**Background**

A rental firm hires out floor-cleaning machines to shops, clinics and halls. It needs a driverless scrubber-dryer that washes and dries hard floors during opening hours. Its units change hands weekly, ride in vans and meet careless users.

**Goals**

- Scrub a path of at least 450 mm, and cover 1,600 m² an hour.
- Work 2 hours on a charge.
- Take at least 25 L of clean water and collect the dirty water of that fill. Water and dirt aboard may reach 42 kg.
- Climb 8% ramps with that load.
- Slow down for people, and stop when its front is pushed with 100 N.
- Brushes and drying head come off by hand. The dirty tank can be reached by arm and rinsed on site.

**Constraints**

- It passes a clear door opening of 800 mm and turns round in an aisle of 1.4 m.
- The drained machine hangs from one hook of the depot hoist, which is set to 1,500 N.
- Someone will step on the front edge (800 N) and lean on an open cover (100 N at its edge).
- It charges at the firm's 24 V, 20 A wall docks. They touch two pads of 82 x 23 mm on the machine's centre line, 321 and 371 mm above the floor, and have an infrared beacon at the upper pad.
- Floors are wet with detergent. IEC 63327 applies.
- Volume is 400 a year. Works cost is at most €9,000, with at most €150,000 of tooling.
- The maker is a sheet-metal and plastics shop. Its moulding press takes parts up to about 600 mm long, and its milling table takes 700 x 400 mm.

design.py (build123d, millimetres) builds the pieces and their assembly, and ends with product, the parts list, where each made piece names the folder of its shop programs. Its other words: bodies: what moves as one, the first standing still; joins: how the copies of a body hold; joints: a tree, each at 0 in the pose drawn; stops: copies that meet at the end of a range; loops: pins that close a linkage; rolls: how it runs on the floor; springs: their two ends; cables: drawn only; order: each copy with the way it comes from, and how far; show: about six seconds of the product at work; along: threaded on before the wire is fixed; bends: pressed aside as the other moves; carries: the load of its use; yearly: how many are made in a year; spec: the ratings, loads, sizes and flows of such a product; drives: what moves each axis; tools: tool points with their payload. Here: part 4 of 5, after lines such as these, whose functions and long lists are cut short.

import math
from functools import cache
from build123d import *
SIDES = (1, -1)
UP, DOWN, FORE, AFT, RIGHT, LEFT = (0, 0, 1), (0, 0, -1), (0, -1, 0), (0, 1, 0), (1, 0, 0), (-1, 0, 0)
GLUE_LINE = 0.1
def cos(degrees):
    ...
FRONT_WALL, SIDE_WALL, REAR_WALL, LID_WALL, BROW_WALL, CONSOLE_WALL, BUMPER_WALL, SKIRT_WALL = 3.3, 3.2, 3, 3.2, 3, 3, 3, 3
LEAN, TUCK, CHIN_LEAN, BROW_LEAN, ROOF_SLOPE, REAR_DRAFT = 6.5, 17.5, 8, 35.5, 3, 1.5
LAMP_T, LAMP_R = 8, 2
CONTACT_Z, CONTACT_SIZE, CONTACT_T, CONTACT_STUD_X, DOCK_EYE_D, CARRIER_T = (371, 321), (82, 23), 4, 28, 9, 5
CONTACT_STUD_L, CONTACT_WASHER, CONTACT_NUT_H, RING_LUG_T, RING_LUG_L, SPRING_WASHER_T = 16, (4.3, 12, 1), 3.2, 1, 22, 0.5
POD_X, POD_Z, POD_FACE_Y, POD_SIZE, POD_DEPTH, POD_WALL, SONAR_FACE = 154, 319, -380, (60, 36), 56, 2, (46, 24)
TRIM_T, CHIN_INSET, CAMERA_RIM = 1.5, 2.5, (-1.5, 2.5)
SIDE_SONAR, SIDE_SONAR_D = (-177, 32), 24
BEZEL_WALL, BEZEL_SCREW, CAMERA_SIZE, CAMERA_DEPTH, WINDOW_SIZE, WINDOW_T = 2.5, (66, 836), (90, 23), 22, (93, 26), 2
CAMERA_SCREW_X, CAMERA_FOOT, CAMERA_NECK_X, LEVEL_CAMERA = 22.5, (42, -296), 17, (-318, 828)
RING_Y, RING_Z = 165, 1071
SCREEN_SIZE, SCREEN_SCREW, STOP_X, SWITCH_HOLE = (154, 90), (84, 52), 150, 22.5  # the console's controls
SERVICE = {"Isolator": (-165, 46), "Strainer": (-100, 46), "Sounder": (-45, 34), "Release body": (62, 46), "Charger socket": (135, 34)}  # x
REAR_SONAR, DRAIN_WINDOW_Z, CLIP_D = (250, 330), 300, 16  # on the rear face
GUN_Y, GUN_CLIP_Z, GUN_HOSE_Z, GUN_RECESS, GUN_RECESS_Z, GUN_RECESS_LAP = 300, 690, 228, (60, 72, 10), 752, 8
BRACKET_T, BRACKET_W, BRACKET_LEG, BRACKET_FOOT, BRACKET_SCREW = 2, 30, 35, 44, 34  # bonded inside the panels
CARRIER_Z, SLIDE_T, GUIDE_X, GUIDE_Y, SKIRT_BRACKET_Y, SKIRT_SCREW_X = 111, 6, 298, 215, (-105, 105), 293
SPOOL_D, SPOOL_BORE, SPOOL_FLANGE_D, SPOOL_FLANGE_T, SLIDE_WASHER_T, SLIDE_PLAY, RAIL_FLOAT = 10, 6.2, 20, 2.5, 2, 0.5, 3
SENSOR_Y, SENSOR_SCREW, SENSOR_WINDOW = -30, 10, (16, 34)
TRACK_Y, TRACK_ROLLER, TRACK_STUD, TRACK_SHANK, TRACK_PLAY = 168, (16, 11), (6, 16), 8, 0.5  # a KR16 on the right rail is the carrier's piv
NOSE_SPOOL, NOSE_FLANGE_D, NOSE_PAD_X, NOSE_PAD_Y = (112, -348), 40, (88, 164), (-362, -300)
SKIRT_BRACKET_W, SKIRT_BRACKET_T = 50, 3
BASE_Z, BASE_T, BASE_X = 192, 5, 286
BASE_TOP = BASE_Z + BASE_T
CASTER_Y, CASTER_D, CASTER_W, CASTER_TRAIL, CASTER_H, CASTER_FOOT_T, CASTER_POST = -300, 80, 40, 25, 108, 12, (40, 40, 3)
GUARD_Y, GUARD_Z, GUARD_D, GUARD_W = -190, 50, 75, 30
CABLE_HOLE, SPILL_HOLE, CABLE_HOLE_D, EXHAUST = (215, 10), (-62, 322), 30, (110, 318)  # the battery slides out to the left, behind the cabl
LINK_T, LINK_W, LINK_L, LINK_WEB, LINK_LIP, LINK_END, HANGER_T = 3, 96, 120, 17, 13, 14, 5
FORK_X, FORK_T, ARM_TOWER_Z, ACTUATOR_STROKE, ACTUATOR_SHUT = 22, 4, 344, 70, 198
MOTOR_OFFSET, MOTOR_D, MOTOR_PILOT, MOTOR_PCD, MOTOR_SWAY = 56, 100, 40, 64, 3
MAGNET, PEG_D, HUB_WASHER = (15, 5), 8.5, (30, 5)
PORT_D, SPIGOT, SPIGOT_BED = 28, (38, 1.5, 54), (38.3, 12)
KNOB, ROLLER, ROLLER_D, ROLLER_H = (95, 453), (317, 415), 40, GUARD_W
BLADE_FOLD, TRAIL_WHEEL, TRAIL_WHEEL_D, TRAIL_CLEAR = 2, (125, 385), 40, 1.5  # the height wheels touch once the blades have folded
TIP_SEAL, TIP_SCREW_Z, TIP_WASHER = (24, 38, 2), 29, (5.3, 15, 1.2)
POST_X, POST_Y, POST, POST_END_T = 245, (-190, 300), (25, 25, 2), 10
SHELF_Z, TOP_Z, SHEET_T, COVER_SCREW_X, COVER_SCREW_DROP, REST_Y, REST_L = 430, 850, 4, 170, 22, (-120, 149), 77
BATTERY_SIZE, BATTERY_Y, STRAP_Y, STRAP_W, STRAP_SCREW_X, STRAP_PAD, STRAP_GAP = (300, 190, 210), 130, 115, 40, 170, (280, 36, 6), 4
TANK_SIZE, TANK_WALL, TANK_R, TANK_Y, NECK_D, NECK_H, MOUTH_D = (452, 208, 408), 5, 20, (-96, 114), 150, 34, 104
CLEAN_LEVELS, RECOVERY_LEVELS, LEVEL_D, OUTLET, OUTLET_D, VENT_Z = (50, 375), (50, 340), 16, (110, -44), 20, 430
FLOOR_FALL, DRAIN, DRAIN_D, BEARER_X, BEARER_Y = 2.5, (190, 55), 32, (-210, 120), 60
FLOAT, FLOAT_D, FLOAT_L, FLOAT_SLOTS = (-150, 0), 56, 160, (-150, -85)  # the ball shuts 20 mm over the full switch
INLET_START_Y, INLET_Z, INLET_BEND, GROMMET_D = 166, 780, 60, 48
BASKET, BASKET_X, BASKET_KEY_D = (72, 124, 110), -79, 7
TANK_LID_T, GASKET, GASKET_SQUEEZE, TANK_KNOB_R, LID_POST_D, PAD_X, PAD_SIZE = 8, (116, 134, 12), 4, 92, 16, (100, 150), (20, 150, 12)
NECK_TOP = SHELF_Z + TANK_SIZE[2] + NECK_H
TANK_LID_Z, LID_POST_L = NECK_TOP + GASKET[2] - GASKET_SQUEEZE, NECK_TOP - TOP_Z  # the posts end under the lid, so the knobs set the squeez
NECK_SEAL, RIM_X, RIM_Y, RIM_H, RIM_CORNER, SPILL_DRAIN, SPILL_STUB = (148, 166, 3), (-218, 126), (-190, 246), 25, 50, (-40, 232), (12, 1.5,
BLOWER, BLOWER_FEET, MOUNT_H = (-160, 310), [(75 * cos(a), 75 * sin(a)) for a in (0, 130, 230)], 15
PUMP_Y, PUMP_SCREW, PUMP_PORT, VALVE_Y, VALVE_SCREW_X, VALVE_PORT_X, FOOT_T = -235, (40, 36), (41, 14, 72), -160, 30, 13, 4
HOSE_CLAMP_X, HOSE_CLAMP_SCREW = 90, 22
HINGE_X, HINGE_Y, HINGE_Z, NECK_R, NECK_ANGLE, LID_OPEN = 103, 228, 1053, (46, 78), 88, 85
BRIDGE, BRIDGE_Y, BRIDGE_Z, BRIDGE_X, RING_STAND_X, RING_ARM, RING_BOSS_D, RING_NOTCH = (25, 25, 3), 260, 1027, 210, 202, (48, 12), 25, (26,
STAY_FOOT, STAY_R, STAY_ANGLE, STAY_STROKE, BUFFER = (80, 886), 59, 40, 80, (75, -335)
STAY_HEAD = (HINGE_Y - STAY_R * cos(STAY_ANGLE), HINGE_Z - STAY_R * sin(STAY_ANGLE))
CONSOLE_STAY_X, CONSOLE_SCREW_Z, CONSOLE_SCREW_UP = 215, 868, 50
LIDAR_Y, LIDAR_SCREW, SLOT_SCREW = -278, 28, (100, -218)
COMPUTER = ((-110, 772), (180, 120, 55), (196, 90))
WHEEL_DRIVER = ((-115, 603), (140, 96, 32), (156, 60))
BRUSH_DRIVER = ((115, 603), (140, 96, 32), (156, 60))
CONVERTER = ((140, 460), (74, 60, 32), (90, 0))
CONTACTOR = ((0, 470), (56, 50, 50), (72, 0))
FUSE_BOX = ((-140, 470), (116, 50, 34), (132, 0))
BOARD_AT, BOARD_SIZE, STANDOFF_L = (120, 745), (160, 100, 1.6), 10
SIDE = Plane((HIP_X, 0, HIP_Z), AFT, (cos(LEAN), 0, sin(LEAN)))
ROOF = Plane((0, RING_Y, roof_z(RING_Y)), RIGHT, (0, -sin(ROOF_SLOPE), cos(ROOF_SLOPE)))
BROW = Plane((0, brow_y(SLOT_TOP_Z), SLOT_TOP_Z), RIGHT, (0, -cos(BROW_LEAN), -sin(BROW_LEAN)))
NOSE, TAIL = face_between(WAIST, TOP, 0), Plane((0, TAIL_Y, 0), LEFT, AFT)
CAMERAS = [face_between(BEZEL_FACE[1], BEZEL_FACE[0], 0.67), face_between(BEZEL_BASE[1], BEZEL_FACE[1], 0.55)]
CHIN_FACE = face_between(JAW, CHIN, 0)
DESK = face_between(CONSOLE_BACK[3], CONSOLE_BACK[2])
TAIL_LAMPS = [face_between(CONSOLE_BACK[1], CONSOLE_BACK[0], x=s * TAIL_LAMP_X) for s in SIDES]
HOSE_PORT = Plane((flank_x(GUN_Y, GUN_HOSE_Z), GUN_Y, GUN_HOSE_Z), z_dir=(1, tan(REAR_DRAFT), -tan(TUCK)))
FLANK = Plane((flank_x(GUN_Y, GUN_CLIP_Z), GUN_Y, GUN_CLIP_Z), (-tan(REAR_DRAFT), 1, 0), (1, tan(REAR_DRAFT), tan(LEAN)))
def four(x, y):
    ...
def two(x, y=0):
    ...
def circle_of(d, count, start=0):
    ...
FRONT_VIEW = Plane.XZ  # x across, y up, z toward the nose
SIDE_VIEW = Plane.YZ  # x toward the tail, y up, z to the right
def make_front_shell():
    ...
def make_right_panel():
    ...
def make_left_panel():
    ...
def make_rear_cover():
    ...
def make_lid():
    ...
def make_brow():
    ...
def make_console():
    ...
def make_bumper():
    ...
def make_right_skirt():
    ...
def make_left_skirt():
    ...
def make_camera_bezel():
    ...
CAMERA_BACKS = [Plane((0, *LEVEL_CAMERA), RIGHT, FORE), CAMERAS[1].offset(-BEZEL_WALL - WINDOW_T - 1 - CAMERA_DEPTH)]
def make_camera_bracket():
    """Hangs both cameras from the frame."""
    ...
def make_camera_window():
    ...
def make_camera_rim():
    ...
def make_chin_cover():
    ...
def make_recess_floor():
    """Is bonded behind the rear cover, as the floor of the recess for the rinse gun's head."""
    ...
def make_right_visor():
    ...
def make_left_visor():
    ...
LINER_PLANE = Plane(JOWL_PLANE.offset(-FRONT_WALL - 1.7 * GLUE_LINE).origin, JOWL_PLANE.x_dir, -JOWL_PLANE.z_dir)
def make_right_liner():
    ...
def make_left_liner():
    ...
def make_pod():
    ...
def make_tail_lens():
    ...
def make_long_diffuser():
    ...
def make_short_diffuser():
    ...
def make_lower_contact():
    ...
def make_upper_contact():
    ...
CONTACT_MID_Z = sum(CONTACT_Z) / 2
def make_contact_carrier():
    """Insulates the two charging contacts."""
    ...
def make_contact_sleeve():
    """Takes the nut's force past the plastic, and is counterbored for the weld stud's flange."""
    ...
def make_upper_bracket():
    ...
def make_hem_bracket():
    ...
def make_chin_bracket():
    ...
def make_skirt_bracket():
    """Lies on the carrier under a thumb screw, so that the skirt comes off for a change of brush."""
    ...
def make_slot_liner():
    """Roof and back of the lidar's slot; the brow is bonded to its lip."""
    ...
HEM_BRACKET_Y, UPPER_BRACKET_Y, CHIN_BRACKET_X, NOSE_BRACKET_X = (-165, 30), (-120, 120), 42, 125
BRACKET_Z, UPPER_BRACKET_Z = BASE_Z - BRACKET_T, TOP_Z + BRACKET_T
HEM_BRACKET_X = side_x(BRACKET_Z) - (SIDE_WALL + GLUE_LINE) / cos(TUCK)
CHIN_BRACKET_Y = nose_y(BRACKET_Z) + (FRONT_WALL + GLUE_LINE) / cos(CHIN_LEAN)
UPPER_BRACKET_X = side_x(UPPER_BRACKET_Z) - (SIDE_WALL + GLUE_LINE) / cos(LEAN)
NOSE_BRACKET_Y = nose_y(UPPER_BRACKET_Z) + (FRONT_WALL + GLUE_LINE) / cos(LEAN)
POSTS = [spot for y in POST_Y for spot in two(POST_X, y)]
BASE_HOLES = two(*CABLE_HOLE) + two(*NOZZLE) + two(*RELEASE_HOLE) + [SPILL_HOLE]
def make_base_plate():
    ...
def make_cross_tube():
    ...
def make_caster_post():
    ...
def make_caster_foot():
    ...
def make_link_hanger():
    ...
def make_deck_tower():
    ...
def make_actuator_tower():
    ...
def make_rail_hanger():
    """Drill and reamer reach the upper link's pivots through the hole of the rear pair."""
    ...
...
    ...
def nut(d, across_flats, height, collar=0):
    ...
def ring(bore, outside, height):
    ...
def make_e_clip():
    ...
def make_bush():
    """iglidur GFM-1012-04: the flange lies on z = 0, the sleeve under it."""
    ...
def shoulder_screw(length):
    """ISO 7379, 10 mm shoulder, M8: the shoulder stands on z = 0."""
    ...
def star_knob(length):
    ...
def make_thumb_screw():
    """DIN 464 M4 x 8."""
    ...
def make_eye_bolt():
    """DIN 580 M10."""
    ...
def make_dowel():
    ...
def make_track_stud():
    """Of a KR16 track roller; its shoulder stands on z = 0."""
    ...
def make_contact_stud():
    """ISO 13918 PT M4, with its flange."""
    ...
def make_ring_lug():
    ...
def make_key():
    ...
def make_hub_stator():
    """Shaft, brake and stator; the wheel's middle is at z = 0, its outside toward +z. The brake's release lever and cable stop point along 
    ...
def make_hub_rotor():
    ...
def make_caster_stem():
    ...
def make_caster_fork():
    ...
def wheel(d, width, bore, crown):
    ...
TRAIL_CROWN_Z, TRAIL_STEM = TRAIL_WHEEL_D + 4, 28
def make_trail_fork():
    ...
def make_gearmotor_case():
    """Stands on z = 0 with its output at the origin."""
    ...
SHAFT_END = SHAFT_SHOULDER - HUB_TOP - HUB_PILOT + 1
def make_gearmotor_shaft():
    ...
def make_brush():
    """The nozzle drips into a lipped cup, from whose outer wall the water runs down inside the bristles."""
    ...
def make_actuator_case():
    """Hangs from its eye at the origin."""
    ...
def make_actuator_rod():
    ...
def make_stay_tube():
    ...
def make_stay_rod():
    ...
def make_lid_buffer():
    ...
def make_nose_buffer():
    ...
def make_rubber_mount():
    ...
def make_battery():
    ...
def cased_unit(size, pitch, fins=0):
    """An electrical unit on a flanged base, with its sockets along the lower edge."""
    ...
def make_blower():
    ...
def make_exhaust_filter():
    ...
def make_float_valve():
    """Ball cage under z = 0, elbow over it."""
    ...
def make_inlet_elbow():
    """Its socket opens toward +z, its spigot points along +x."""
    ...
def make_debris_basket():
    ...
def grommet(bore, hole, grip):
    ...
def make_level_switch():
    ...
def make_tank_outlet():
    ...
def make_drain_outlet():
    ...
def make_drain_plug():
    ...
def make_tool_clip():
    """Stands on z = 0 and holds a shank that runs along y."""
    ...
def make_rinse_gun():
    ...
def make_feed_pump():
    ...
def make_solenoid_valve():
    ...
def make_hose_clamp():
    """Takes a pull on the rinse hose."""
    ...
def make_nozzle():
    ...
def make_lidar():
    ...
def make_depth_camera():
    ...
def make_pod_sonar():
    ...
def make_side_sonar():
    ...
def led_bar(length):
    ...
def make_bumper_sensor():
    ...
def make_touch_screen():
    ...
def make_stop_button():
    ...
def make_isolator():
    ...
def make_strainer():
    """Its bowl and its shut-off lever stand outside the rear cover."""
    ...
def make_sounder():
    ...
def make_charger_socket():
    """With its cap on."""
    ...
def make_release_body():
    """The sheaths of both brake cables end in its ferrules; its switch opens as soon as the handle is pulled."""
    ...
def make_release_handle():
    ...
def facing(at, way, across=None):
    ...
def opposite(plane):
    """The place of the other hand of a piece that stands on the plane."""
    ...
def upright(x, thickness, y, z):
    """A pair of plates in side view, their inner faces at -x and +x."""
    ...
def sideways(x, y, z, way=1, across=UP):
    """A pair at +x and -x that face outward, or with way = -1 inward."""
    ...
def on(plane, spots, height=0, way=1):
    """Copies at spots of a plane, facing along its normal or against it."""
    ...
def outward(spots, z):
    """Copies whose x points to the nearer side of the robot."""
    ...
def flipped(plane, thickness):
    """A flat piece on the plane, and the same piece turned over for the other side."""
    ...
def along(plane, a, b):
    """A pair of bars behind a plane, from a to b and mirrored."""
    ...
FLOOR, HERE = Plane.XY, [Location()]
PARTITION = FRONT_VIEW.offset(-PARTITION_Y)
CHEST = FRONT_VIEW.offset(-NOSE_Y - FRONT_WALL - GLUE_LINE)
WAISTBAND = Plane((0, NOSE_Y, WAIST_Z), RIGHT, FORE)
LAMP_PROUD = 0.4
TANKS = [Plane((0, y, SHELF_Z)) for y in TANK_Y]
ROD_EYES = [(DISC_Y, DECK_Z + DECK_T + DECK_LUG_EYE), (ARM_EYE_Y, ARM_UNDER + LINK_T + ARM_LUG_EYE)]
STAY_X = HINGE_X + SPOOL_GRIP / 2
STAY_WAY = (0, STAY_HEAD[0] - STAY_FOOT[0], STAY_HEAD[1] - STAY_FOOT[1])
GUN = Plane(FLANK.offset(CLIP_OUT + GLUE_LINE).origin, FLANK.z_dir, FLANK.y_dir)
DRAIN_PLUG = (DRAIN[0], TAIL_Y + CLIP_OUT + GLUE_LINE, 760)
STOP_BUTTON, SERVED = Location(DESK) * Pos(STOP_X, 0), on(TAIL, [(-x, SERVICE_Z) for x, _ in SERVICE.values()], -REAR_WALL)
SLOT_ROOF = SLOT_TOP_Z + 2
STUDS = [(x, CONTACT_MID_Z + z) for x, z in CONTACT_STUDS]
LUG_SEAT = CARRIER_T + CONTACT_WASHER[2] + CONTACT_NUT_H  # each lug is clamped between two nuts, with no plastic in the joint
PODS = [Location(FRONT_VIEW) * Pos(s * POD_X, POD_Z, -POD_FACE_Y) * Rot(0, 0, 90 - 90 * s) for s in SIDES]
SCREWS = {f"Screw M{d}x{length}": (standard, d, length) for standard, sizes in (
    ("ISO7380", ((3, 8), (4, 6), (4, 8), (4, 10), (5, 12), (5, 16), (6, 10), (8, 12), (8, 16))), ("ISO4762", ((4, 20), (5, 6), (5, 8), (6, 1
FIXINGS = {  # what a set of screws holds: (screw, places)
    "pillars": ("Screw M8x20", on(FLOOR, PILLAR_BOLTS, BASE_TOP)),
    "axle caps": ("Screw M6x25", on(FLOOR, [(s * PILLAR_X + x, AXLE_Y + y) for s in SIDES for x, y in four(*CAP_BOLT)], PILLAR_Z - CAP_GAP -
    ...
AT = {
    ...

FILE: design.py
    "Striker": on(FRONT_VIEW, two(RAIL_MID, SPRING_Z), -STRIKER_Y),
    "Bumper sensor": sideways(SENSOR_X, SENSOR_Y, SPRING_Z, across=AFT),
    "Skirt bracket": outward(SKIRT_SCREWS, CARRIER_Z + SLIDE_T + SKIRT_BRACKET_T),
    "Battery": [Pos(0, BATTERY_Y, BASE_TOP)],
    "Battery strap": [Pos(0, STRAP_Y, BASE_TOP)],
    "Battery pad": [Pos(0, STRAP_Y, BASE_TOP + BATTERY_SIZE[2] + STRAP_GAP - STRAP_PAD[2])],
    "Feed pump": [Pos(0, PUMP_Y, BASE_TOP)],
    "Hose clamp": [Pos(HOSE_CLAMP_X, PUMP_Y, BASE_TOP)],
    "Solenoid valve": [Pos(0, VALVE_Y, BASE_TOP)],
    "Post": on(FLOOR, POSTS, BASE_TOP + POST_END_T),
    "Post end": on(FLOOR, POSTS, BASE_TOP) + on(FLOOR, POSTS, BASE_TOP + POST_END_T + POST_L),
    "Tank shelf": [Pos(0, 0, SHELF_Z)],
    "Panel rest": [at for y in REST_Y for at in sideways(SHELF_X, y, SHELF_Z + 18)],
    "Partition": [Location(PARTITION.offset(-SHEET_T))],
    "Standoff": on(PARTITION, BOARD_SCREWS, -SHEET_T),
    "Control board": on(PARTITION, [BOARD_AT], STANDOFF_L - SHEET_T),
    **{name: on(PARTITION, [at]) for name, (at, _, _) in UNITS.items()},
    "Rubber mount": on(FLOOR, BLOWER_SPOTS, SHELF_Z),
    "Blower": [Pos(*BLOWER, SHELF_Z + MOUNT_H)],
    "Exhaust filter": on(FLOOR, [EXHAUST], BASE_Z - 6, -1),
    "Clean tank": [Location(TANKS[0])],
    "Recovery tank": [Location(TANKS[1]) * TANK_FLOOR.location],
    "Level switch": [Location(plane) * facing(at, way) for plane, ports in zip(TANKS, LEVEL_PORTS) for _, at, way in ports],
    "Tank outlet": on(TANKS[0], [OUTLET], 0, -1),
    "Tank bearer": [at for s in SIDES for at in on(FRONT_VIEW, [(0, SHELF_Z)], s * BEARER_Y - TANK_Y[1])],
    "Float valve": on(TANKS[1], [FLOAT], TANK_LID_Z + TANK_LID_T - SHELF_Z),
    "Drain outlet": [Location(TANKS[1]) * facing(*DRAIN_PORT[1:], AFT)],
    "Tank grommet": [facing((0, TANK_Y[1] + TANK_SIZE[1] / 2, INLET_Z), AFT), Pos(*EXHAUST, BASE_TOP)],
    "Cover grommet": on(TAIL, [(0, INLET_Z)]),
    "Inlet pipe": [Pos(0, INLET_START_Y, INLET_Z)],
    "Inlet elbow": [facing((0, RISER_Y, INLET_Z), AFT, UP), facing((0, RISER_Y, SPOUT_Z), DOWN, LEFT)],
    "Debris basket": [Pos(BASKET_X, TANK_Y[1], NECK_TOP)],
    "Tank gasket": [Pos(0, TANK_Y[0], TANK_LID_Z - GASKET[2])],
    "Tank lid": [Pos(0, TANK_Y[0], TANK_LID_Z) * Rot(0, 0, -45)],
    "Hatch gasket": [Pos(0, TANK_Y[1], TANK_LID_Z - GASKET[2])],
    "Hatch lid": [Pos(0, TANK_Y[1], TANK_LID_Z)],
    "Tank pad": on(FLOOR, [*two(PAD_X[0], TANK_Y[0]), (PAD_X[1], TANK_Y[1])], TOP_Z - SHEET_T - PAD_SIZE[2]),
    "Top plate": [Pos(0, 0, TOP_Z)],
    "Lid post": on(FLOOR, TANK_KNOBS, TOP_Z),
    "Spill rim": [Pos(sum(RIM_X) / 2, sum(RIM_Y) / 2, TOP_Z) * Rot(0, 0, angle) for angle in (0, 180)],
    "Spill stub": on(FLOOR, [SPILL_DRAIN], TOP_Z - SHEET_T, -1),
    "Neck seal": [Pos(0, TANK_Y[0], TOP_Z)],
    "Hatch seal": [Pos(0, TANK_Y[1], TOP_Z)],
    "Console stay": on(FLOOR, two(CONSOLE_STAY_X)),
    "Hinge stand": upright(STAND_X, HANGER_T, HINGE_Y, TOP_Z),
    "Ring stand": upright(RING_STAND_X, HANGER_T, BRIDGE_Y, TOP_Z),
    "Ring bridge": on(SIDE_VIEW, [(BRIDGE_Y, BRIDGE_Z + BRIDGE[1] / 2)], -BRIDGE_X),
    "Ring arm": [Pos(0, RING_Y, RING_ARM_Z)],
    "Ring boss": [Pos(0, RING_Y, RING_ARM_Z)],
    "Stay lug": upright(HINGE_X - LINK_T, LINK_T, STAY_FOOT[0], TOP_Z)[:1],
    "Gooseneck": upright(HINGE_X - LINK_T, LINK_T, HINGE_Y, HINGE_Z),
    "Lid bar": [Location(BAR)],
    "Stay tube": [facing((STAY_X, *STAY_FOOT), STAY_WAY, RIGHT)],
    "Stay rod": [facing((STAY_X, *STAY_HEAD), STAY_WAY, RIGHT)],
    "Eye bolt": [Pos(0, RING_Y, RING_Z)],
    "Lidar": [Pos(0, LIDAR_Y, TOP_Z)],
    "Lid buffer": on(FLOOR, two(*BUFFER), SLOT_ROOF + BRACKET_T),
    **{name: HERE for name in ("Front shell", "Rear cover", "Console", "Slot liner", "Right visor", "Left visor", "Camera bracket", "Bumper", "Right skirt", "Left skirt")},
    "Right panel": [Location(SIDE)],
    "Left panel": [opposite(SIDE)],
    "Lid": [Location(ROOF)],
    "Brow": [Location(BROW)],
    "Camera bezel": [Location(NOSE)],
    "Camera rim": [Location(CAMERAS[0].offset(GLUE_LINE))],
    "Chin cover": [Location(CHIN_FACE.offset(GLUE_LINE))],
    "Recess floor": on(FLANK, [(0, (GUN_RECESS_Z - GUN_CLIP_Z) / cos(LEAN))], -REAR_WALL - GLUE_LINE - TRIM_T),
    "Upper bracket": outward([(s * UPPER_BRACKET_X, y) for s in SIDES for y in UPPER_BRACKET_Y], UPPER_BRACKET_Z)
                     + [Pos(s * NOSE_BRACKET_X, NOSE_BRACKET_Y, UPPER_BRACKET_Z) * Rot(0, 0, -90) for s in SIDES],
    "Hem bracket": outward([(s * HEM_BRACKET_X, y) for s in SIDES for y in HEM_BRACKET_Y], BRACKET_Z),
    "Chin bracket": [Pos(s * CHIN_BRACKET_X, CHIN_BRACKET_Y, BRACKET_Z) * Rot(0, 0, -90) for s in SIDES],
    "Depth camera": [Location(back) for back in CAMERA_BACKS],
    "Camera window": [Location(camera.offset(-BEZEL_WALL - GLUE_LINE - WINDOW_T)) for camera in CAMERAS],
    "Long diffuser": flipped(NOSE.offset(LAMP_PROUD), LAMP_T),
    "Short diffuser": flipped(WAISTBAND.offset(LAMP_PROUD), LAMP_T),
    "Long LED bar": along(NOSE.offset(LAMP_PROUD - LAMP_T), (71.5, 47), (139.5, 370)),
    "Short LED bar": along(WAISTBAND.offset(LAMP_PROUD - LAMP_T), (66, -25), (103, -75)) + [Location(lamp) for lamp in TAIL_LAMPS],
    "Tail lens": [Location(lamp) for lamp in TAIL_LAMPS],
    "Upper contact": on(CHEST, [(0, CONTACT_Z[0])]),
    "Lower contact": on(CHEST, [(0, CONTACT_Z[1])]),
    "Contact carrier": on(CHEST, [(0, CONTACT_MID_Z)], -CARRIER_T),
    "Contact stud": on(CHEST, STUDS, 0, -1),
    "Contact sleeve": on(CHEST, STUDS, 0, -1),
    "Contact washer": on(CHEST, STUDS, -CARRIER_T, -1),
    "Contact nut": on(CHEST, STUDS, CONTACT_NUT_H - LUG_SEAT, -1) + on(CHEST, STUDS[2:], -LUG_SEAT - RING_LUG_T - SPRING_WASHER_T, -1),
    "Ring lug": on(CHEST, STUDS[2:], -LUG_SEAT, -1),
    "Spring washer": on(CHEST, STUDS[2:], -LUG_SEAT - RING_LUG_T, -1),
    "Dock receiver": on(CHEST, [(0, CONTACT_Z[0])], CONTACT_T - 15),
    "Pod": [pod * Pos(0, 0, -POD_DEPTH) for pod in PODS],
    "Pod sonar": on(FRONT_VIEW, two(POD_X, POD_Z), -POD_FACE_Y - POD_WALL),
    "Side sonar": [side * Pos(s * SIDE_SONAR[0], SIDE_SONAR[1]) for s, side in zip(SIDES, (Location(SIDE), opposite(SIDE)))] + on(TAIL, two(*REAR_SONAR)),
    "Right liner": [Location(LINER_PLANE)],
    "Left liner": [opposite(LINER_PLANE)],
    "Touch screen": [Location(DESK)],
    "Stop button": [STOP_BUTTON],
    **{name: [at] for name, at in zip(SERVICE, SERVED)},
    "Release handle": [dict(zip(SERVICE, SERVED))["Release body"]],
    "Switch nut": [STOP_BUTTON * Pos(0, 0, -CONSOLE_WALL - 6), *(at * Pos(0, 0, -SHEET_T - 6) for at in SERVED)],
    "Tool clip": [Location(FLANK.offset(GLUE_LINE)), Location(TAIL) * Pos(-DRAIN[0], DRAIN_PLUG[2], GLUE_LINE)],
    "Rinse gun": [Location(GUN)],
    "Drain plug": [Pos(*DRAIN_PLUG)],
    "Hose grommet": [Location(HOSE_PORT)],
    "Base grommet": on(FLOOR, BASE_HOLES, BASE_TOP),

    "Shelf grommet": on(FLOOR, [BLOWER_HOLE], SHELF_Z) + on(FLOOR, [HARNESS_HOLE], TOP_Z),
}
HOLDS = {}  # the copies in each set of screws
for job, (kind, spots) in FIXINGS.items():
    before = len(AT.setdefault(kind, []))
    HOLDS[job] = [f"{kind}-{before + k + 1}" for k in range(len(spots))]
    AT[kind] += spots


if __name__ == "__main__":
    assembly = Compound(children=[
        AT["Base plate"][0] * make_base_plate(),  # Base plate-1
        *[at * make_cross_tube() for at in AT["Cross tube"]],  # Cross tube
        AT["Caster post"][0] * make_caster_post(),  # Caster post-1
        AT["Caster foot"][0] * make_caster_foot(),  # Caster foot-1
        *[at * make_link_hanger() for at in AT["Link hanger"]],  # Link hanger
        *[at * make_deck_tower() for at in AT["Deck tower"]],  # Deck tower
        *[at * make_actuator_tower() for at in AT["Actuator tower"]],  # Actuator tower
        *[at * make_rail_hanger() for at in AT["Rail hanger"]],  # Rail hanger
        *[at * make_nose_horn() for at in AT["Nose horn"]],  # Nose horn
        *[at * make_nose_pad() for at in AT["Nose pad"]],  # Nose pad
        *[at * make_buffer_seat() for at in AT["Buffer seat"]],  # Buffer seat
        *[at * make_nose_buffer() for at in AT["Nose buffer"]],  # Nose buffer
        *[at * make_guard_lug() for at in AT["Guard lug"]],  # Guard lug
        AT["Right rail"][0] * make_right_rail(),  # Right rail-1
        AT["Left rail"][0] * make_left_rail(),  # Left rail-1
        *[at * make_fence() for at in AT["Fence"]],  # Fence
        *[at * make_axle_pillar() for at in AT["Axle pillar"]],  # Axle pillar
        *[at * make_dowel() for at in AT["Dowel"]],  # Dowel
        *[at * make_axle_cap() for at in AT["Axle cap"]],  # Axle cap
        *[at * make_hub_stator() for at in AT["Hub stator"]],  # Hub stator
        *[at * make_hub_rotor() for at in AT["Drive wheel"]],  # Drive wheel
        AT["Caster stem"][0] * make_caster_stem(),  # Caster stem-1
        AT["Caster fork"][0] * make_caster_fork(),  # Caster fork-1
        AT["Caster wheel"][0] * wheel(CASTER_D, CASTER_W, 8.05, 9),  # Caster wheel-1
        *[at * shoulder_screw(GUARD_W) for at in AT["Axle screw"]],  # Axle screw
        *[at * wheel(GUARD_D, GUARD_W - 0.5, 10.05, 8) for at in AT["Guard wheel"]],  # Guard wheel
        AT["Deck plate"][0] * make_deck_plate(),  # Deck plate-1
        *[at * make_deck_wall() for at in AT["Deck wall"]],  # Deck wall
        *[at * make_deck_rib() for at in AT["Deck rib"]],  # Deck rib
        *[at * make_deck_eye() for at in AT["Deck eye"]],  # Deck eye
        *[at * make_deck_lug() for at in AT["Deck lug"]],  # Deck lug
        *[at * make_arm_lug() for at in AT["Arm lug"]],  # Arm lug
        AT["Arm seat"][0] * make_arm_seat(),  # Arm seat-1
        *[at * make_yoke_seat() for at in AT["Yoke seat"]],  # Yoke seat
        AT["Swing boss"][0] * make_swing_boss(),  # Swing boss-1
        AT["Swing pin"][0] * make_swing_pin(),  # Swing pin-1
        *[at * make_swing_spring() for at in AT["Swing spring"]],  # Swing spring
        *[at * make_splash_skirt() for at in AT["Splash skirt"]],  # Splash skirt
        *[at * make_splash_band() for at in AT["Splash band"]],  # Splash band
        *[at * make_gearmotor_case() for at in AT["Gearmotor case"]],  # Gearmotor case
        *[at * make_gearmotor_shaft() for at in AT["Gearmotor shaft"]],  # Gearmotor shaft
        *[at * make_key() for at in AT["Key"]],  # Key
        *[at * make_brush_hub() for at in AT["Brush hub"]],  # Brush hub
        *[at * ring(0, *MAGNET) for at in AT["Magnet"]],  # Magnet
        *[at * make_hub_washer() for at in AT["Hub washer"]],  # Hub washer
        *[at * make_brush() for at in AT["Brush"]],  # Brush
        *[at * make_nozzle() for at in AT["Nozzle"]],  # Nozzle
        *[at * make_deck_link() for at in AT["Deck link"]],  # Deck link
        *[at * make_bush() for at in AT["Bush"]],  # Bush
        *[at * make_pivot_pin() for at in AT["Pivot pin"]],  # Pivot pin
        *[at * make_clevis_pin() for at in AT["Clevis pin"]],  # Clevis pin
        *[at * make_e_clip() for at in AT["E-clip"]],  # E-clip
        *[at * make_actuator_case() for at in AT["Actuator case"]],  # Actuator case
        *[at * make_actuator_rod() for at in AT["Actuator rod"]],  # Actuator rod
        AT["Squeegee arm"][0] * make_squeegee_arm(),  # Squeegee arm-1
        AT["Swing yoke"][0] * make_swing_yoke(),  # Swing yoke-1
        *[at * make_guide_spool() for at in AT["Guide spool"]],  # Guide spool
        *[at * ring(10.5, 20, SLIDE_WASHER_T) for at in AT["Slide washer"]],  # Slide washer
        *[at * make_nose_spool() for at in AT["Nose spool"]],  # Nose spool
        *[at * ring(10.5, NOSE_FLANGE_D, SLIDE_WASHER_T) for at in AT["Nose washer"]],  # Nose washer
        AT["Track stud"][0] * make_track_stud(),  # Track stud-1
        AT["Track roller"][0] * ring(8.05, *TRACK_ROLLER),  # Track roller-1
        *[at * nut(6, 10, 5.2, 1.8) for at in AT["Lock nut"]],  # Lock nut
        *[at * make_return_spring() for at in AT["Return spring"]],  # Return spring
        AT["Squeegee body"][0] * make_squeegee_body(),  # Squeegee body-1
        AT["Rear blade"][0] * make_rear_blade(),  # Rear blade-1
        AT["Rear band"][0] * make_rear_band(),  # Rear band-1
        AT["Front blade"][0] * make_front_blade(),  # Front blade-1
        AT["Front band"][0] * make_front_band(),  # Front band-1
        *[at * make_tip_seal() for at in AT["Tip seal"]],  # Tip seal
        *[at * ring(*TIP_WASHER) for at in AT["Tip washer"]],  # Tip washer
        *[at * make_hose_spigot() for at in AT["Hose spigot"]],  # Hose spigot
        *[at * make_trail_fork() for at in AT["Trail fork"]],  # Trail fork
        *[at * wheel(TRAIL_WHEEL_D, 16, 5.05, 4) for at in AT["Trail wheel"]],  # Trail wheel
        *[at * nut(8, 13, 4) for at in AT["Height nut"]],  # Height nut
        *[at * wheel(ROLLER_D, ROLLER_H - 0.5, 10.05, 5) for at in AT["End roller"]],  # End roller
        *[at * star_knob(20) for at in AT["Star knob"]],  # Star knob
        *[at * star_knob(30) for at in AT["Tank knob"]],  # Tank knob
        AT["Bumper carrier"][0] * make_bumper_carrier(),  # Bumper carrier-1
        AT["Bumper backing"][0] * make_bumper_backing(),  # Bumper backing-1
        AT["Bumper rib"][0] * make_bumper_rib(),  # Bumper rib-1
        *[at * make_bumper_gusset() for at in AT["Bumper gusset"]],  # Bumper gusset
        *[at * make_striker() for at in AT["Striker"]],  # Striker
        *[at * make_bumper_sensor() for at in AT["Bumper sensor"]],  # Bumper sensor
        *[at * make_skirt_bracket() for at in AT["Skirt bracket"]],  # Skirt bracket
        AT["Battery"][0] * make_battery(),  # Battery-1
        AT["Battery strap"][0] * make_battery_strap(),  # Battery strap-1
        AT["Battery pad"][0] * make_battery_pad(),  # Battery pad-1
        AT["Feed pump"][0] * make_feed_pump(),  # Feed pump-1
        AT["Hose clamp"][0] * make_hose_clamp(),  # Hose clamp-1
        AT["Solenoid valve"][0] * make_solenoid_valve(),  # Solenoid valve-1
        *[at * make_post() for at in AT["Post"]],  # Post
        *[at * make_post_end() for at in AT["Post end"]],  # Post end
        AT["Tank shelf"][0] * make_tank_shelf(),  # Tank shelf-1
        *[at * make_panel_rest() for at in AT["Panel rest"]],  # Panel rest
        *[at * make_tank_bearer() for at in AT["Tank bearer"]],  # Tank bearer
        AT["Partition"][0] * make_partition(),  # Partition-1
        *[at * ring(3, 4.2, STANDOFF_L) for at in AT["Standoff"]],  # Standoff
        AT["Control board"][0] * make_control_board(),  # Control board-1
        AT["Computer"][0] * cased_unit(*COMPUTER[1:], 15),  # Computer-1
        AT["Wheel driver"][0] * cased_unit(*WHEEL_DRIVER[1:], 11),  # Wheel driver-1
        AT["Brush driver"][0] * cased_unit(*BRUSH_DRIVER[1:], 11),  # Brush driver-1
        AT["Converter"][0] * cased_unit(*CONVERTER[1:], 5),  # Converter-1
        AT["Contactor"][0] * cased_unit(*CONTACTOR[1:]),  # Contactor-1
        AT["Fuse box"][0] * cased_unit(*FUSE_BOX[1:]),  # Fuse box-1
        *[at * make_rubber_mount() for at in AT["Rubber mount"]],  # Rubber mount
        AT["Blower"][0] * make_blower(),  # Blower-1
        AT["Exhaust filter"][0] * make_exhaust_filter(),  # Exhaust filter-1
        AT["Clean tank"][0] * make_clean_tank(),  # Clean tank-1
        AT["Recovery tank"][0] * make_recovery_tank(),  # Recovery tank-1
        *[at * make_level_switch() for at in AT["Level switch"]],  # Level switch
        AT["Tank outlet"][0] * make_tank_outlet(),  # Tank outlet-1
        AT["Float valve"][0] * make_float_valve(),  # Float valve-1
        AT["Drain outlet"][0] * make_drain_outlet(),  # Drain outlet-1
        *[at * grommet(SPIGOT[0] - 1.5, GROMMET_D, TANK_WALL) for at in AT["Tank grommet"]],  # Tank grommet
        AT["Cover grommet"][0] * grommet(SPIGOT[0] - 1.5, GROMMET_D, REAR_WALL),  # Cover grommet-1
        AT["Inlet pipe"][0] * make_inlet_pipe(),  # Inlet pipe-1
        *[at * make_inlet_elbow() for at in AT["Inlet elbow"]],  # Inlet elbow
        AT["Debris basket"][0] * make_debris_basket(),  # Debris basket-1
        AT["Tank gasket"][0] * make_tank_gasket(),  # Tank gasket-1
        AT["Tank lid"][0] * make_tank_lid(),  # Tank lid-1
        AT["Hatch gasket"][0] * make_hatch_gasket(),  # Hatch gasket-1
        AT["Hatch lid"][0] * make_hatch_lid(),  # Hatch lid-1
        *[at * make_tank_pad() for at in AT["Tank pad"]],  # Tank pad
        AT["Top plate"][0] * make_top_plate(),  # Top plate-1
        *[at * make_lid_post() for at in AT["Lid post"]],  # Lid post
        *[at * make_spill_rim() for at in AT["Spill rim"]],  # Spill rim
        AT["Spill stub"][0] * make_spill_stub(),  # Spill stub-1
        AT["Neck seal"][0] * make_neck_seal(),  # Neck seal-1
        AT["Hatch seal"][0] * make_hatch_seal(),  # Hatch seal-1
        *[at * make_console_stay() for at in AT["Console stay"]],  # Console stay
        *[at * make_hinge_stand() for at in AT["Hinge stand"]],  # Hinge stand
        *[at * make_ring_stand() for at in AT["Ring stand"]],  # Ring stand
        AT["Ring bridge"][0] * make_ring_bridge(),  # Ring bridge-1
        AT["Ring arm"][0] * make_ring_arm(),  # Ring arm-1
        AT["Ring boss"][0] * make_ring_boss(),  # Ring boss-1
        AT["Stay lug"][0] * make_stay_lug(),  # Stay lug-1
        *[at * make_gooseneck() for at in AT["Gooseneck"]],  # Gooseneck
        AT["Lid bar"][0] * make_lid_bar(),  # Lid bar-1
        AT["Stay tube"][0] * make_stay_tube(),  # Stay tube-1
        AT["Stay rod"][0] * make_stay_rod(),  # Stay rod-1
        AT["Eye bolt"][0] * make_eye_bolt(),  # Eye bolt-1
        AT["Lidar"][0] * make_lidar(),  # Lidar-1
        *[at * make_lid_buffer() for at in AT["Lid buffer"]],  # Lid buffer
        AT["Front shell"][0] * make_front_shell(),  # Front shell-1
        AT["Rear cover"][0] * make_rear_cover(),  # Rear cover-1
        AT["Console"][0] * make_console(),  # Console-1
        AT["Slot liner"][0] * make_slot_liner(),  # Slot liner-1
        AT["Right visor"][0] * make_right_visor(),  # Right visor-1
        AT["Left visor"][0] * make_left_visor(),  # Left visor-1
        AT["Camera bracket"][0] * make_camera_bracket(),  # Camera bracket-1
        AT["Bumper"][0] * make_bumper(),  # Bumper-1
        AT["Right skirt"][0] * make_right_skirt(),  # Right skirt-1
        AT["Left skirt"][0] * make_left_skirt(),  # Left skirt-1
        AT["Right panel"][0] * make_right_panel(),  # Right panel-1
        AT["Left panel"][0] * make_left_panel(),  # Left panel-1
        AT["Lid"][0] * make_lid(),  # Lid-1
        AT["Brow"][0] * make_brow(),  # Brow-1
        AT["Camera bezel"][0] * make_camera_bezel(),  # Camera bezel-1
        AT["Camera rim"][0] * make_camera_rim(),  # Camera rim-1
        AT["Chin cover"][0] * make_chin_cover(),  # Chin cover-1
        AT["Recess floor"][0] * make_recess_floor(),  # Recess floor-1
        *[at * make_upper_bracket() for at in AT["Upper bracket"]],  # Upper bracket
        *[at * make_hem_bracket() for at in AT["Hem bracket"]],  # Hem bracket
        *[at * make_chin_bracket() for at in AT["Chin bracket"]],  # Chin bracket
        *[at * make_depth_camera() for at in AT["Depth camera"]],  # Depth camera
        *[at * make_camera_window() for at in AT["Camera window"]],  # Camera window
        *[at * make_long_diffuser() for at in AT["Long diffuser"]],  # Long diffuser
        *[at * make_short_diffuser() for at in AT["Short diffuser"]],  # Short diffuser
        *[at * led_bar(330) for at in AT["Long LED bar"]],  # Long LED bar
        *[at * led_bar(60) for at in AT["Short LED bar"]],  # Short LED bar
        *[at * make_tail_lens() for at in AT["Tail lens"]],  # Tail lens
        AT["Upper contact"][0] * make_upper_contact(),  # Upper contact-1
        AT["Lower contact"][0] * make_lower_contact(),  # Lower contact-1
        AT["Contact carrier"][0] * make_contact_carrier(),  # Contact carrier-1
        *[at * make_contact_stud() for at in AT["Contact stud"]],  # Contact stud
        *[at * make_contact_sleeve() for at in AT["Contact sleeve"]],  # Contact sleeve
        *[at * ring(*CONTACT_WASHER) for at in AT["Contact washer"]],  # Contact washer
        *[at * nut(4, 7, CONTACT_NUT_H) for at in AT["Contact nut"]],  # Contact nut
        *[at * make_ring_lug() for at in AT["Ring lug"]],  # Ring lug
        *[at * ring(4.3, 9, SPRING_WASHER_T) for at in AT["Spring washer"]],  # Spring washer
        AT["Dock receiver"][0] * ring(0, DOCK_EYE_D, 14),  # Dock receiver-1
        *[at * make_pod() for at in AT["Pod"]],  # Pod
        *[at * make_pod_sonar() for at in AT["Pod sonar"]],  # Pod sonar
        *[at * make_side_sonar() for at in AT["Side sonar"]],  # Side sonar
        AT["Right liner"][0] * make_right_liner(),  # Right liner-1
        AT["Left liner"][0] * make_left_liner(),  # Left liner-1
        AT["Touch screen"][0] * make_touch_screen(),  # Touch screen-1
        AT["Stop button"][0] * make_stop_button(),  # Stop button-1
        AT["Isolator"][0] * make_isolator(),  # Isolator-1
        AT["Strainer"][0] * make_strainer(),  # Strainer-1
        AT["Sounder"][0] * make_sounder(),  # Sounder-1
        AT["Release body"][0] * make_release_body(),  # Release body-1
        AT["Release handle"][0] * make_release_handle(),  # Release handle-1
        AT["Charger socket"][0] * make_charger_socket(),  # Charger socket-1
        *[at * ring(22, 29, 6) for at in AT["Switch nut"]],  # Switch nut
        *[at * make_tool_clip() for at in AT["Tool clip"]],  # Tool clip
        AT["Rinse gun"][0] * make_rinse_gun(),  # Rinse gun-1
        AT["Drain plug"][0] * make_drain_plug(),  # Drain plug-1
        AT["Hose grommet"][0] * grommet(15, 20, REAR_WALL),  # Hose grommet-1
        *[at * grommet(24, CABLE_HOLE_D, BASE_T) for at in AT["Base grommet"]],  # Base grommet
        *[at * grommet(34, HARNESS_HOLE_D, SHEET_T) for at in AT["Shelf grommet"]],  # Shelf grommet
        *[at * screw(*SCREWS["Screw M8x20"]) for at in AT["Screw M8x20"]],  # Screw M8x20
        *[at * screw(*SCREWS["Screw M6x25"]) for at in AT["Screw M6x25"]],  # Screw M6x25
        *[at * screw(*SCREWS["Screw M6x16"]) for at in AT["Screw M6x16"]],  # Screw M6x16
        *[at * screw(*SCREWS["Screw M5x8"]) for at in AT["Screw M5x8"]],  # Screw M5x8
        *[at * screw(*SCREWS["Screw M4x10"]) for at in AT["Screw M4x10"]],  # Screw M4x10
        *[at * screw(*SCREWS["Screw M5x6"]) for at in AT["Screw M5x6"]],  # Screw M5x6
        *[at * screw(*SCREWS["Screw M4x20"]) for at in AT["Screw M4x20"]],  # Screw M4x20
        *[at * make_thumb_screw() for at in AT["Thumb screw"]],  # Thumb screw
        *[at * screw(*SCREWS["Screw M5x16"]) for at in AT["Screw M5x16"]],  # Screw M5x16
        *[at * screw(*SCREWS["Screw M5x12"]) for at in AT["Screw M5x12"]],  # Screw M5x12
        *[at * screw(*SCREWS["Screw M4x8"]) for at in AT["Screw M4x8"]],  # Screw M4x8
        *[at * screw(*SCREWS["Screw M8x12"]) for at in AT["Screw M8x12"]],  # Screw M8x12
        *[at * screw(*SCREWS["Screw M8x16"]) for at in AT["Screw M8x16"]],  # Screw M8x16
        *[at * screw(*SCREWS["Screw M8x10"]) for at in AT["Screw M8x10"]],  # Screw M8x10
        *[at * screw(*SCREWS["Screw M3x8"]) for at in AT["Screw M3x8"]],  # Screw M3x8
        *[at * screw(*SCREWS["Screw M4x6"]) for at in AT["Screw M4x6"]],  # Screw M4x6
        *[at * screw(*SCREWS["Screw M6x10"]) for at in AT["Screw M6x10"]],  # Screw M6x10
        *[at * make_tapping_screw() for at in AT["Tapping screw"]],  # Tapping screw
    ])

# ---- The product

STEEL, STAINLESS, ALUMINIUM = "mild steel S235", "stainless steel 304", "aluminium 5052-H32"
BODY_PAINT, BLACK, BRIGHT, CYAN = "#4e4e51 paint", "black paint", "stainless steel", "#3fd6e6 plastic"
MADE = [
    (STEEL, BLACK, ["Base plate", "Cross tube", "Caster post", "Caster foot", "Link hanger", "Deck tower", "Actuator tower", "Rail hanger", "Guard lug", "Right rail", "Left rail", "Fence", "Striker", "Panel rest",
                    "Battery strap", "Post", "Post end", "Tank shelf", "Partition", "Top plate", "Lid post", "Console stay", "Hinge stand", "Stay lug", "Lid bar",
                    "Bumper gusset", "Spill rim", "Spill stub", "Ring stand", "Ring arm", "Ring boss", "Nose horn", "Nose pad", "Buffer seat", "Tank bearer"]),
    ("structural steel S355", BLACK, ["Bumper carrier", "Bumper backing", "Bumper rib", "Skirt bracket", "Gooseneck", "Ring bridge"]),
    (STEEL, "zinc steel", ["Axle cap"]),
    (STAINLESS, BLACK, ["Deck plate", "Deck wall", "Deck rib", "Deck eye", "Deck lug", "Squeegee arm", "Arm lug", "Arm seat", "Swing yoke", "Yoke seat", "Swing boss", "Swing pin"]),
    (STAINLESS, BRIGHT, ["Splash band", "Hub washer", "Deck link", "Rear band", "Front band", "Hose spigot", "Inlet pipe", "Return spring", "Swing spring"]),
    ("brass C260", "#2a2a2c nickel", ["Upper contact", "Lower contact"]),
    ("stainless steel 303", BRIGHT, ["Pivot pin", "Clevis pin"]),
    ("brass C360", "brass", ["Guide spool", "Nose spool", "Contact sleeve"]),
    ("aluminium 6061-T6", "black anodised aluminium", ["Axle pillar", "Brush hub"]),
    (ALUMINIUM, "aluminium", ["Upper bracket", "Hem bracket", "Chin bracket"]),
    (ALUMINIUM, BLACK, ["Slot liner", "Camera bracket"]),
    ("aluminium A356", BLACK, ["Squeegee body"]),
    ("ABS", BODY_PAINT, ["Front shell", "Right panel", "Left panel", "Rear cover", "Console", "Lid", "Bumper", "Right skirt", "Left skirt", "Camera bezel", "Chin cover"]),
    ("ABS", "#1c1c1e plastic", ["Brow", "Right visor", "Left visor", "Camera rim"]),
    ("ABS", "#141415 plastic", ["Right liner", "Left liner", "Recess floor"]),
    ("ABS V0", "#141415 plastic", ["Contact carrier"]),
    ("ABS", "#343436 plastic", ["Pod"]),
    ("acrylic", CYAN, ["Long diffuser", "Short diffuser", "Tail lens"]),
    ("acrylic", "clear", ["Camera window", "Tank lid", "Hatch lid"]),
    ("HDPE", "#55585c plastic", ["Clean tank", "Recovery tank"]),
    ("rubber NR", "#a3261f rubber", ["Rear blade", "Front blade"]),  # flat strips, bent on fitting; they are drawn upright, and fold back 2 mm in use
    ("rubber NR", "black rubber", ["Splash skirt", "Tip seal"]),
    ("rubber EPDM", "black rubber", ["Neck seal", "Hatch seal"]),
    ("foam", "black foam", ["Tank gasket", "Hatch gasket", "Tank pad", "Battery pad"]),  # closed-cell EPDM sponge
    ("FR4", "green", ["Control board"]),
]


def bought(name, material, finish, grams, *threads):
    return {"bought": name, "material": material, "finish": finish, "grams": grams, **({"threads": [t for some in threads for t in some]} if threads else {})}


def threads(male, d, pitch, spots, start, end):
    return [{"male": male, "d": d, "pitch": pitch, "from": [*spot, start], "to": [*spot, end]} for spot in spots]


AXIS, PLASTIC = [(0, 0)], "black plastic"
HUB_MOTOR = "brushless hub motor 6.5 inch 24 V 250 W, 1024-line encoder, spring-applied brake with cable release lever, IP54"
CASTER, TRAILER = "swivel caster 80 x 40 PU, M12 stem, 120 kg", "rigid stem caster 40 x 16, M8"
GEARMOTOR, ACTUATOR = "geared DC motor 24 V 200 W, helical 18:1, 180 rpm, lip seal", "linear actuator 24 V 750 N, stroke 70, self-locking, adjustable end switches, Hall feedback, IP66"
STAY, TRACK = "gas spring with friction stop 100 N, stroke 80", "stud track roller KR16, stainless, sealed needle bearing"
RELEASE = "pull and twist-lock T-handle for two Bowden cables, stroke 20, M22, with NC interlock switch 24 V 2 A"
BOUGHT = {
    **{name: {"bought": f"{standard} M{d}x{length}"} for name, (standard, d, length) in SCREWS.items()},
    **{name: {"bought": standard} for name, standard in {
        "Tapping screw": "TAPPING 3.5x13", "Lock nut": "ISO7040 M6", "Height nut": "ISO4035 M8", "Dowel": "ISO2338 6x16", "Spring washer": "DIN137 M4", "Slide washer": "NYLON M10",
        "E-clip": "DIN6799 8", "Magnet": "MAGNET 15x5", "Standoff": "STANDOFF M3x10"}.items()},
    "Hub stator": bought(HUB_MOTOR, "steel", "steel", 2600),
    "Drive wheel": bought(HUB_MOTOR, "aluminium", "#1b1b1b plastic", 1900),
    "Caster stem": bought(CASTER, "steel", "zinc steel", 200, threads(True, 12, 1.75, AXIS, 0, 15)),
    "Caster fork": bought(CASTER, "steel", BLACK, 240),
    "Caster wheel": bought(CASTER, "PA6", PLASTIC, 250),
    "Guard wheel": bought("PU wheel 75 x 30, plain bore 10", "PA6", PLASTIC, 140),
    "Axle screw": bought("shoulder screw ISO 7379 10 x 30 A2", STAINLESS, BRIGHT, 32, threads(True, 8, 1.25, AXIS, 0, -13)),
    "End roller": bought("bumper roller 40 x 30, plain bore 10", "PA6", "#2c2c2e plastic", 38),
    "Trail fork": bought(TRAILER, STAINLESS, BRIGHT, 50, threads(True, 8, 1.25, AXIS, 3, TRAIL_STEM)),
    "Trail wheel": bought(TRAILER, "PA6", "grey plastic", 22),
    "Gearmotor case": bought(GEARMOTOR, "aluminium", "#2a2a2c paint", 4500, threads(False, 6, 1, circle_of(MOTOR_PCD, 4, 45), 0, 15)),
    "Gearmotor shaft": bought(GEARMOTOR, "steel", "steel", 230, threads(False, 8, 1.25, AXIS, SHAFT_END, SHAFT_END + 20)),
    "Key": bought("parallel key DIN 6885 A 6 x 6 x 25 A4", STAINLESS, BRIGHT, 7),
    "Brush": bought("disc brush 250 mm, nylon bristles, water cup and steel ring in its back", "steel", "#303032 plastic", 900),
    "Nozzle": bought("hose nipple M10 for 8 mm tube", "brass", "brass", 14, threads(True, 10, 1.5, AXIS, 0, -10)),
    "Bush": bought("flanged polymer bush iglidur GFM-1012-04", "PA6", "#44464a plastic", 1),
    "Actuator case": bought(ACTUATOR, "aluminium", "aluminium", 950),
    "Actuator rod": bought(ACTUATOR, STAINLESS, BRIGHT, 230),
    "Track stud": bought(TRACK, STAINLESS, BRIGHT, 8, threads(True, TRACK_STUD[0], 1, AXIS, -TRACK_SHANK, -TRACK_STUD[1])),
    "Track roller": bought(TRACK, STAINLESS, BRIGHT, 11),
    "Nose buffer": bought("rubber buffer 30 x 30, 55 Shore A, 120 N/mm, stud M8 x 20", "rubber NR", "black rubber", 42, threads(True, 8, 1.25, AXIS, 0, -20)),
    "Nose washer": bought("nylon washer 10.5 x 40 x 2", "PA6", PLASTIC, 3),
    "Tip washer": bought("large washer DIN 9021 M5 A2", STAINLESS, BRIGHT, 1.5),
    "Star knob": bought("star knob 32, M8 x 20", STAINLESS, PLASTIC, 24, threads(True, 8, 1.25, AXIS, 0, -20)),
    "Tank knob": bought("star knob 32, M8 x 30", STAINLESS, PLASTIC, 28, threads(True, 8, 1.25, AXIS, 0, -30)),
    "Thumb screw": bought("knurled thumb screw DIN 464 M4 x 8 A2", STAINLESS, "blackened steel", 8, threads(True, 4, 0.7, AXIS, 0, -8)),
    "Bumper sensor": bought("inductive proximity switch 24 V PNP, on while it sees steel, 4 mm, IP67", "PA6", PLASTIC, 30),
    "Battery": bought("LiFePO4 battery 24 V 60 Ah with protection circuit, thermistor, CAN gauge and 100 A fuse", "steel", "#1e1e20 paint", 15000),
    "Feed pump": bought("diaphragm pump 24 V 30 W, 2 L/min, pressure switch, two push-fit outlets", "PP", PLASTIC, 620),
    "Hose clamp": bought("strain relief clamp for 8 mm hose or cable", "PP", PLASTIC, 18),
    "Solenoid valve": bought("solenoid valve 24 V 5 W, normally shut, with twin push-fit outlet", "PA6", "white plastic", 150),
    "Computer": bought("fanless navigation computer 12 V 40 W with inertial unit and radio", "aluminium", "#2a2a2c paint", 1600),
    "Wheel driver": bought("twin servo driver 24 V 2 x 15 A, 30 A peak, CAN, brake outputs", "aluminium", "aluminium", 480),
    "Brush driver": bought("triple DC motor driver 24 V 3 x 20 A, CAN, current sensing", "aluminium", "aluminium", 520),
    "Converter": bought("DC-DC converter 24 V to 12 V 120 W", "aluminium", "aluminium", 300),
    "Contactor": bought("contactor 24 V 100 A with a second contact of 10 A, coil 6 W", "PA6", PLASTIC, 380),
    "Fuse box": bought("fuse box with bus bars, slow 80 A main fuse, branch fuses and normally open dock relay 30 A, coil 24 V 2 W", "PA6", PLASTIC, 260),
    "Rubber mount": bought("rubber mount 15 x 15, M4 male and female", "steel", "black rubber", 8, threads(True, 4, 0.7, AXIS, 0, -6), threads(False, 4, 0.7, AXIS, MOUNT_H, MOUNT_H - 6)),
    "Blower": bought("bypass vacuum blower 24 V 350 W, 11 kPa", "aluminium", "aluminium", 2100),
    "Exhaust filter": bought("open-cell foam exhaust muffler 54 x 50", "foam", "grey foam", 5),
    "Level switch": bought("side float switch 24 V with compression seal, 16 mm", "PP", "white plastic", 20),
    "Tank outlet": bought("tank outlet with seal, for 10 mm hose", "PP", "grey plastic", 15),
    "Strainer": bought("panel-mounted water strainer with shut-off and screw-off bowl, M22", "PP", "#2c2c2e plastic", 110, threads(True, 22, 1, AXIS, 0, -16)),
    "Sounder": bought("panel sounder 24 V 0.5 W, 85 dB, 22 mm, IP65", "PA6", PLASTIC, 25, threads(True, 22, 1, AXIS, 0, -16)),
    "Release body": bought(RELEASE, "zinc", "zinc steel", 110, threads(True, 22, 1, AXIS, 0, -16)),
    "Release handle": bought(RELEASE, "steel", "yellow plastic", 35),
    "Charger socket": bought("charger socket 2-pole 24 V 20 A, shrouded contacts, with cap, M22, IP67", "PA6", PLASTIC, 30, threads(True, 22, 1, AXIS, 0, -16)),
    "Float valve": bought("float shut-off with cage, lid seal and 32 mm elbow", "PP", "white plastic", 170),
    "Inlet elbow": bought("push-fit elbow 38 mm, socket with lip seal and spigot", "PP", "grey plastic", 30),
    "Drain outlet": bought("notched floor outlet with seal, for 25 mm hose", "PP", "grey plastic", 60),
    "Drain plug": bought("drain hose cuff 25 mm with screw cap", "PP", PLASTIC, 25),
    "Tank grommet": bought("pipe grommet 38 in 48 x 5", "rubber EPDM", "black rubber", 12),
    "Cover grommet": bought("pipe grommet 38 in 48 x 3", "rubber EPDM", "black rubber", 11),
    "Hose grommet": bought("grommet 15 in 20", "rubber EPDM", "black rubber", 3),
    "Base grommet": bought("cable grommet 24 in 30 x 5", "rubber EPDM", "black rubber", 6),
    "Shelf grommet": bought("cable grommet 34 in 40 x 3", "rubber EPDM", "black rubber", 7),
    "Debris basket": bought("mesh debris basket 72 x 124 x 110 with key rib", STAINLESS, BRIGHT, 160),
    "Stay tube": bought(STAY, "steel", BLACK, 90),
    "Stay rod": bought(STAY, "steel", "chrome", 30),
    "Eye bolt": bought("eye bolt DIN 580 M10", "steel", "#3a3a3c paint", 110, threads(True, 10, 1.5, AXIS, 0, -17)),  # lifts the drained robot
    "Lid buffer": bought("conical buffer 20 x 44, bonded M6 nut", "rubber NR", "black rubber", 14, threads(False, 6, 1, AXIS, 0, 12)),
    "Lidar": bought("2D lidar 12 V 3 W, 30 m, Ethernet", "PC", PLASTIC, 190, threads(False, 3, 0.5, four(LIDAR_SCREW, LIDAR_SCREW), 0, 8)),
    "Depth camera": bought("stereo depth camera 5 V 2 W, 87 x 58 degrees, USB", "aluminium", "#202022 paint", 75, threads(False, 3, 0.5, two(CAMERA_SCREW_X), 0, 8)),
    "Long LED bar": bought("LED bar cyan 24 V 3 W, 330 mm", "PC", "white plastic", 12),
    "Short LED bar": bought("LED bar cyan 24 V 0.6 W, 60 mm", "PC", "white plastic", 3),
    "Contact stud": bought("weld stud ISO 13918 PT M4 x 16 CuZn37", "brass", "brass", 1.6, threads(True, 4, 0.7, AXIS, 1.5, CONTACT_STUD_L)),
    "Contact washer": bought("large washer DIN 9021 M4, brass", "brass", "brass", 0.8),
    "Contact nut": bought("hexagon nut ISO 4032 M4, brass", "brass", "brass", 0.8, threads(False, 4, 0.7, AXIS, 0, CONTACT_NUT_H)),
    "Ring lug": bought("crimp ring lug M4, 4 mm2, tinned, with insulated barrel", "copper", "tin", 2),
    "Dock receiver": bought("infrared dock receiver 5 V, 9 mm", "PC", PLASTIC, 3),
    "Pod sonar": bought("ultrasonic sensor 5 V, oval face, IP67", "ABS", "#2a2a2c plastic", 18),
    "Side sonar": bought("ultrasonic sensor 5 V, 24 mm, IP67", "ABS", "#444447 plastic", 14),
    "Touch screen": bought("touch screen 7 inch 12 V 5 W", "ABS", PLASTIC, 420, threads(False, 3, 0.5, four(*SCREEN_SCREW), 0, 7)),
    "Stop button": bought("emergency stop button 22 mm, latching, two NC contacts, 24 V 6 A", "PA6", "red plastic", 60, threads(True, 22, 1, AXIS, 0, -16)),
    "Isolator": bought("battery isolator switch 24 V 100 A, 22 mm", "PA6", "red plastic", 110, threads(True, 22, 1, AXIS, 0, -16)),
    "Switch nut": bought("ring nut M22 x 1", "PA6", PLASTIC, 3, threads(False, 22, 1, AXIS, 0, 6)),

    "Tool clip": {**bought("self-adhesive spring clip 16 mm", "PA6", PLASTIC, 6), "flexible": True},
    "Rinse gun": bought("rinse gun with trigger valve", "PP", PLASTIC, 120),
}


def every(*names):
    return [f"{name}-{k + 1}" for name in names for k in range(len(AT[name]))]


def some(name, *numbers):
    return [f"{name}-{k}" for k in numbers]


def joined(how, copies, to):
    """Each copy to one other, or in turn to those of a list."""
    others = [to] if isinstance(to, str) else to
    return [[copy, others[k * len(others) // len(copies)], how] for k, copy in enumerate(copies)]


def place_of(copy):
    name, _, number = copy.rpartition("-")
    return AT[name][int(number) - 1]


def put(copies, way=None, travel=40):
    step = {"put": [copies] if isinstance(copies, str) else copies}
    return {**step, "from": [round(v, 4) for v in Vector(way).normalized()], "travel": travel} if way else step


def axially(copies, travel=25, way=1, axis="z_dir"):
    """Steps that bring each copy in along an axis of its own; those that come the same way share a step."""
    steps = {}
    for copy in copies:
        steps.setdefault(tuple(round(v * way, 4) + 0.0 for v in getattr(Plane(place_of(copy)), axis)), []).append(copy)
    return [put(same, direction, travel) for direction, same in steps.items()]


def fasten(*jobs, travel=25):
    return [step for job in jobs for step in axially(HOLDS[job], travel)]


def one_by_one(copies, way, travel=40):
    return [put(copy, way, travel) for copy in copies]


def group(name, *steps):
    return {"group": name, "steps": list(steps)}


def pinned(*numbers):
    return axially(some("Pivot pin", *numbers), 16) + axially(some("E-clip", *numbers), 16, -1, "x_dir")


def clamped(*numbers):
    return [put(some(name, *numbers), AFT) for name in ("Contact sleeve", "Contact washer", "Contact nut")]


def hinge(name, parent, child, at, axis=RIGHT, **more):
    return {"name": name, "type": "hinge", "on": parent, "moves": child, "at": list(at), "axis": list(axis), **more}


def slide(name, parent, child, at, axis, span, **more):
    return {"name": name, "type": "slide", "on": parent, "moves": child, "at": list(at), "axis": list(axis), "range": span, **more}


HANDS = (("right", 1, 1), ("left", 2, -1))
ARM_RISE = ARM_TOWER_Z - ROD_EYES[1][1] - ACTUATOR_SHUT  # raised, both rods are fully in, on their end switches
BODIES = {
    "frame": ["Base plate-1"],
    **{f"{hand} wheel": some("Drive wheel", n) for hand, n, _ in HANDS},
    **{f"{hand} guard wheel": some("Guard wheel", n) for hand, n, _ in HANDS},
    "caster": ["Caster fork-1"],
    "caster wheel": ["Caster wheel-1"],
    "lower link": ["Deck link-1", *some("Bush", 1, 2, 5, 6)],
    "upper link": ["Deck link-2", *some("Bush", 3, 4, 7, 8)],
    "deck": [*every("Deck plate", "Deck wall", "Deck rib", "Deck eye", "Splash skirt", "Splash band", "Gearmotor case", "Nozzle", "Deck lug"), *some("Pivot pin", 5, 6, 7, 8),
             "Clevis pin-3", *some("E-clip", 5, 6, 7, 8, 15), *HOLDS["gearmotors"], *HOLDS["splash skirts"]],
    **{f"{hand} disc": [*(f"{name}-{n}" for name in ("Gearmotor shaft", "Key", "Brush hub", "Hub washer", "Brush")), HOLDS["hubs"][n - 1],
                        *HOLDS["brush pegs"][3 * n - 3:3 * n], *some("Magnet", *range(3 * n - 2, 3 * n + 1))] for hand, n, _ in HANDS},
    "deck actuator": ["Actuator case-1"],
    "deck rod": ["Actuator rod-1"],
    "squeegee actuator": ["Actuator case-2"],
    "squeegee rod": ["Actuator rod-2"],
    "squeegee arm": [*every("Squeegee arm", "Arm lug", "Arm seat", "Swing boss", "Swing spring"), *some("Bush", 9, 10, 13, 14), "Clevis pin-4", "E-clip-16", "Guide spool-3", "Lock nut-1",
                     *HOLDS["swing stop"], *HOLDS["arm pegs"]],
    "squeegee": [*every("Swing yoke", "Yoke seat", "Swing pin", "Squeegee body", "Rear blade", "Rear band", "Front blade", "Front band", "Tip seal", "Tip washer", "Trail fork", "Height nut", "Star knob"),
                 "Hose spigot-1", "E-clip-17", *some("Axle screw", 3, 4), *HOLDS["yoke pegs"], *HOLDS["rear blade"], *HOLDS["front blade"], *HOLDS["tip seals"]],
    **{f"{hand} trail wheel": some("Trail wheel", n) for hand, n, _ in HANDS},
    **{f"{hand} roller": some("End roller", n) for hand, n, _ in HANDS},
    "track roller": ["Track roller-1"],
    "bumper": [*every("Bumper carrier", "Bumper backing", "Bumper rib", "Bumper gusset", "Striker", "Nose spool", "Nose washer", "Bumper", "Right skirt", "Left skirt", "Skirt bracket"),
               *HOLDS["striker pegs"], *HOLDS["nose spools"], *HOLDS["side skirts"]],
    "release handle": ["Release handle-1"],
    "lid": [*every("Lid", "Lid bar", "Gooseneck"), *some("Bush", 11, 12), "Guide spool-5", "Lock nut-3", *HOLDS["stay head"]],
    "stay": ["Stay tube-1"],
    "stay rod": ["Stay rod-1"],
}
